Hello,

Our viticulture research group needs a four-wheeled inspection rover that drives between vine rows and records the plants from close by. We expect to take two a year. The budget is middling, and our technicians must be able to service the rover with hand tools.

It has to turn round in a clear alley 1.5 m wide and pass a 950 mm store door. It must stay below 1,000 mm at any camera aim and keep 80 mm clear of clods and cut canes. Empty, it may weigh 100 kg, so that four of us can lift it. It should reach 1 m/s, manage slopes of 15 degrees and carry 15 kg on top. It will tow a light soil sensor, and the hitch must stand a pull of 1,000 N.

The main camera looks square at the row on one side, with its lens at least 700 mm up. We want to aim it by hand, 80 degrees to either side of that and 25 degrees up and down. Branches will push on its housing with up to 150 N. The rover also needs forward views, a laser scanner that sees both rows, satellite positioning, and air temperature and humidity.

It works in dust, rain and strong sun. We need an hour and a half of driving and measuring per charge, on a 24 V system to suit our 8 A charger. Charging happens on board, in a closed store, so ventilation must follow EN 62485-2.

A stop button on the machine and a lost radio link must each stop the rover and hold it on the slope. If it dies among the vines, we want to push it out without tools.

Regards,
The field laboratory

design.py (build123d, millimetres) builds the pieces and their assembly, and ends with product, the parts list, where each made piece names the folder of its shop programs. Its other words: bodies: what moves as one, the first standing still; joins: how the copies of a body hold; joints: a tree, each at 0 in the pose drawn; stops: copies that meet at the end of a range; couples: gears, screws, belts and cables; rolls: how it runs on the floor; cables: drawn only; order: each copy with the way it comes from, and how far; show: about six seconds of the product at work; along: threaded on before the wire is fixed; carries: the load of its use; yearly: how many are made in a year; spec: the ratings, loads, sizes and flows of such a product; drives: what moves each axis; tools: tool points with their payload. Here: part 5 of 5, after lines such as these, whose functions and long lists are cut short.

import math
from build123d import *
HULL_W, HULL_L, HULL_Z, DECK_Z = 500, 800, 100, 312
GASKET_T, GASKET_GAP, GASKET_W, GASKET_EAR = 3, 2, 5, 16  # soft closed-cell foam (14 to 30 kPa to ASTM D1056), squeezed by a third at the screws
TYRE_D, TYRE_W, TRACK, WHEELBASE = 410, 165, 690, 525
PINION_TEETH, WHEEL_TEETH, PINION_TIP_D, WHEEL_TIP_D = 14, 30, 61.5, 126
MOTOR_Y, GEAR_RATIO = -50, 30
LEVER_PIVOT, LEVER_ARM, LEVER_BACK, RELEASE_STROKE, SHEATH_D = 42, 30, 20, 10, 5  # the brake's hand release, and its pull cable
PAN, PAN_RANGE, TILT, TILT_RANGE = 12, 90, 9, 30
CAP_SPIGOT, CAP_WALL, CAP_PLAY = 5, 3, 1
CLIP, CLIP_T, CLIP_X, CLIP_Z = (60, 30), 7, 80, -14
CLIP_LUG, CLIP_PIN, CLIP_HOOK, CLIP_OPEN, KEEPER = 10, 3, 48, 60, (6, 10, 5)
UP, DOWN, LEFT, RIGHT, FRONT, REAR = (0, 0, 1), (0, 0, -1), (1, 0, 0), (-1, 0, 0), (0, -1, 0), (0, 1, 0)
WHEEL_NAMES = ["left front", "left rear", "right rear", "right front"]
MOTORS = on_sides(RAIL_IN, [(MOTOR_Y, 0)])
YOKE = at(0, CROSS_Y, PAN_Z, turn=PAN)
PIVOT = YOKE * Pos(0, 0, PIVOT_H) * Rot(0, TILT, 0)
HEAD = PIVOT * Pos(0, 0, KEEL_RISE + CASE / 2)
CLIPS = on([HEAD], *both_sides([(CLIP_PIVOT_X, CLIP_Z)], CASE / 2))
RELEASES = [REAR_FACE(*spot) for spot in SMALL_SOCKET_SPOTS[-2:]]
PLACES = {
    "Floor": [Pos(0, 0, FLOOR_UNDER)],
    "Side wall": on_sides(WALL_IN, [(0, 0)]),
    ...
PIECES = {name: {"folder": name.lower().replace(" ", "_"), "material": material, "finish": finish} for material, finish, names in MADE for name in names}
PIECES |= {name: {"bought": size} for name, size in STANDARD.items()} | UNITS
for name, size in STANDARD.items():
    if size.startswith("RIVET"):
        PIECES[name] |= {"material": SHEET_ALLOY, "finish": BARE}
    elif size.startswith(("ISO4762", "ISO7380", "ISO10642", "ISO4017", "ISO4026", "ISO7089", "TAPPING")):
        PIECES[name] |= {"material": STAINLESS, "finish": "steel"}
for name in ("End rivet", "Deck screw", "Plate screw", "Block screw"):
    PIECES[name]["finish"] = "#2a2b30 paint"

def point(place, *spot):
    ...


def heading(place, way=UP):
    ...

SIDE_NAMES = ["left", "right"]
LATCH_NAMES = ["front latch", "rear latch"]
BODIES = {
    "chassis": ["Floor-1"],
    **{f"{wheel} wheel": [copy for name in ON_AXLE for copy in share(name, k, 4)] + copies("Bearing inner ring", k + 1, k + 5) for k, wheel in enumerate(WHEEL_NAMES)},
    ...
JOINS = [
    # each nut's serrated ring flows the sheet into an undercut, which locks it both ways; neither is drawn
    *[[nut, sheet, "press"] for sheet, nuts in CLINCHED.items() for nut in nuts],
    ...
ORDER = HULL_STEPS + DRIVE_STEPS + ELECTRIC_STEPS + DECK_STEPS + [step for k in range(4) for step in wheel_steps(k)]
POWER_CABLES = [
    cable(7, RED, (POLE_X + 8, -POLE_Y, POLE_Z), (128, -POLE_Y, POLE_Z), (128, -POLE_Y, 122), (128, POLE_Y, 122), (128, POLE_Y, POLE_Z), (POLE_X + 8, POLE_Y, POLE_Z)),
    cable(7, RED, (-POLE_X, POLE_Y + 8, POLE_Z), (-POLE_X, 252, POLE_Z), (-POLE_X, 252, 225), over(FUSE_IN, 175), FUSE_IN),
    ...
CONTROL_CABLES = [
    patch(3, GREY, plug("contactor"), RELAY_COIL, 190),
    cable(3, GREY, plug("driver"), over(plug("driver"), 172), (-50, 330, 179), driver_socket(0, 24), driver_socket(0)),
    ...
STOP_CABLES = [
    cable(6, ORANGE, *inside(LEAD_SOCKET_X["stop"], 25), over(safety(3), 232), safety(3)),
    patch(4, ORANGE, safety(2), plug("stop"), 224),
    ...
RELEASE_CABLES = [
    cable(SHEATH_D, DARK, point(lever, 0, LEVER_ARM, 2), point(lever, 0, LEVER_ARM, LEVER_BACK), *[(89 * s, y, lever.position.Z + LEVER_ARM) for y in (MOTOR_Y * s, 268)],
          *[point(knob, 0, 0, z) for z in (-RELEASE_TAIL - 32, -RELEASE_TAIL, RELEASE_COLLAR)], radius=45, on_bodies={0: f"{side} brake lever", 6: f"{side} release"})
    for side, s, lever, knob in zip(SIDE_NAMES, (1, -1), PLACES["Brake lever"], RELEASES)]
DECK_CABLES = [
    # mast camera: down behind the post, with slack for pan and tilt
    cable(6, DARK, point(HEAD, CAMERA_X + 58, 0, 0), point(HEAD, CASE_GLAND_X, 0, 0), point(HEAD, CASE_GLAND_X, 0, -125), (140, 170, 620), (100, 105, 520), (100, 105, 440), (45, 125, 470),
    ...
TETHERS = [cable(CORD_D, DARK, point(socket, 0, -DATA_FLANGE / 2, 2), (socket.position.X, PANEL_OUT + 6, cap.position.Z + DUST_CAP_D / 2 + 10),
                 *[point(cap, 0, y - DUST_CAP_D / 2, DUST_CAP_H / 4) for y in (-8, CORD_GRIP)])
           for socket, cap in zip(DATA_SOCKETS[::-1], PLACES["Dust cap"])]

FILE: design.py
CABLES = POWER_CABLES + CONTROL_CABLES + STOP_CABLES + RELEASE_CABLES + DECK_CABLES + TETHERS

# ================================================================ motion
WHEEL_SPEED, WHEEL_RATED, WHEEL_PEAK = 280, 54, 105  # 3000 rpm and 1.1 N m through 30:1 and 30:14, at 77%
LEVER_SWING = math.degrees(math.asin(RELEASE_STROKE / LEVER_ARM))
DRIVEN = {"left": ("left front", "left rear", 1, 2), "right": ("right front", "right rear", 4, 3)}
CHAIN_OF = {1: "Short chain-1", 2: "Long chain-1", 3: "Short chain-2", 4: "Long chain-2"}


def hinge(name, on_body, moves, place, axis, **more):
    return {"name": name, "type": "hinge", "on": on_body, "moves": moves, "at": point(place, 0, 0, 0), "axis": list(axis), **more}


def slide(name, on_body, place, axis, travel, **more):
    return {**hinge(name, on_body, name, place, axis, range=[0, travel], **more), "type": "slide"}


def side_couples(k, side):
    front, rear, front_number, rear_number = DRIVEN[side]
    pinion = f"Drive sprocket-{k + 1}"
    return [
        {"follows": f"{side} pinion", "drive": f"{front} wheel", "ratio": WHEEL_TEETH / PINION_TEETH, "between": [pinion, f"Wheel sprocket-{front_number}"], "belt": CHAIN_OF[front_number]},
        {"follows": f"{rear} wheel", "drive": f"{side} pinion", "ratio": PINION_TEETH / WHEEL_TEETH, "between": [f"Wheel sprocket-{rear_number}", pinion], "belt": CHAIN_OF[rear_number]},
        {"follows": f"{side} rotor", "drive": f"{side} pinion", "ratio": GEAR_RATIO, "between": [f"Gearhead sun-{k + 1}", f"Gearhead output-{k + 1}"], "unit": True},
        {"follows": f"{side} brake lever", "drive": f"{side} release", "ratio": LEVER_SWING / RELEASE_STROKE, "between": [f"Brake lever-{k + 1}", f"Release knob-{k + 1}"], "cable": True}]


product = {
    "name": "Four-wheeled vineyard inspection rover",
    "yearly": 2,
    "pieces": PIECES,
    "bodies": BODIES,
    "joins": JOINS,
    "joints": [
        *[hinge(f"{wheel} wheel", "chassis", f"{wheel} wheel", place, LEFT) for wheel, place in zip(WHEEL_NAMES, PLACES["Tyre"])],
        *[hinge(f"{side} {part}", "chassis", f"{side} {part}", place, LEFT) for side, place in zip(SIDE_NAMES, MOTORS) for part in ("pinion", "rotor")],
        *[slide(f"{side} release", "chassis", place, REAR, RELEASE_STROKE, holds_by=[f"Release knob-{k + 1}", f"Release sleeve-{k + 1}"]) for k, (side, place) in enumerate(zip(SIDE_NAMES, RELEASES))],
        *[hinge(f"{side} brake lever", "chassis", f"{side} brake lever", place, heading(place, LEFT), range=[0, LEVER_SWING]) for side, place in zip(SIDE_NAMES, PLACES["Brake lever"])],
        hinge("pan", "chassis", "yoke", YOKE, UP, range=[-PAN_RANGE - PAN, PAN_RANGE - PAN], holds_by=["Pan yoke-1", "Pedestal-1"]),
        hinge("tilt", "yoke", "head", PIVOT, heading(PIVOT, REAR), range=[-TILT_RANGE - TILT, TILT_RANGE - TILT], holds_by=["Tilt keel-1", "Pan yoke-1"]),
        *[hinge(latch, "head", latch, place * Pos(0, 0, CLIP_T / 2), heading(place, FRONT), range=[0, CLIP_OPEN], holds_by=[f"Cap clip-{k + 1}", f"Clip base-{k + 1}"])
          for k, (latch, place) in enumerate(zip(LATCH_NAMES, CLIPS))],
        slide("rear cap", "head", HEAD, heading(HEAD, LEFT), GASKET_GAP + CAP_SPIGOT + 1, comes_out=True, after={latch: CLIP_OPEN for latch in LATCH_NAMES}, holds_by=["Cap clip-1", "Rear cap-1"]),
    ],
    "stops": [
        *[{"joint": "pan", "at": end - PAN, "between": ["Pan stop pin-1", "Pedestal-1"]} for end in (-PAN_RANGE, PAN_RANGE)],
        *[{"joint": "tilt", "at": end - TILT, "between": ["Tilt lock screw-1", "Pan yoke-1"]} for end in (-TILT_RANGE, TILT_RANGE)],
        *[{"joint": f"{side} release", "at": end, "between": [f"Release knob-{k + 1}", f"Release sleeve-{k + 1}"]} for k, side in enumerate(SIDE_NAMES) for end in (0, RELEASE_STROKE)],
    ],
    "couples": [couple for k, side in enumerate(SIDE_NAMES) for couple in side_couples(k, side)],
    # One motor turns both wheels of a side; the ratings are those of the side.
    "drives": [{"joint": f"{side} front wheel", "by": [f"Motor stator-{k + 1}", f"Motor rotor-{k + 1}"], "rated": WHEEL_RATED, "peak": WHEEL_PEAK, "speed": WHEEL_SPEED, "brake": True}
               for k, side in enumerate(SIDE_NAMES)],
    "rolls": {"along": list(FRONT), "wheels": [[f"{wheel} wheel", f"Tyre-{k + 1}"] for k, wheel in enumerate(WHEEL_NAMES)]},
    "tools": [{"on": "Deck-1", "at": [0, 0, DECK_Z], "payload_kg": 15}],
    "carries": [{"on": ["Deck-1"], "newtons": 150}],
    "cables": CABLES,
    "order": ORDER,
    "show": [
        {"move": {"roll": 700}, "seconds": 2},
        {"move": {"pan": 60, "tilt": 18}, "seconds": 1},
        {"move": {"pan": -50, "tilt": -20}, "seconds": 1.2},
        {"move": {"roll": 0, "pan": 0, "tilt": 0}, "seconds": 2},
    ],
    "spec": {"grams": 75000, "size": [TRACK + TYRE_W, WHEELBASE + TYRE_D, None], "volts": 24, "watts": 750,
             "loads": [{"on": "Tow eye-1", "newtons": 1000, "way": list(REAR)}, {"on": "Housing tube-1", "newtons": 150, "way": list(FRONT)},
                       {"joint": "left front wheel", "newton_metres": WHEEL_PEAK}]},
}
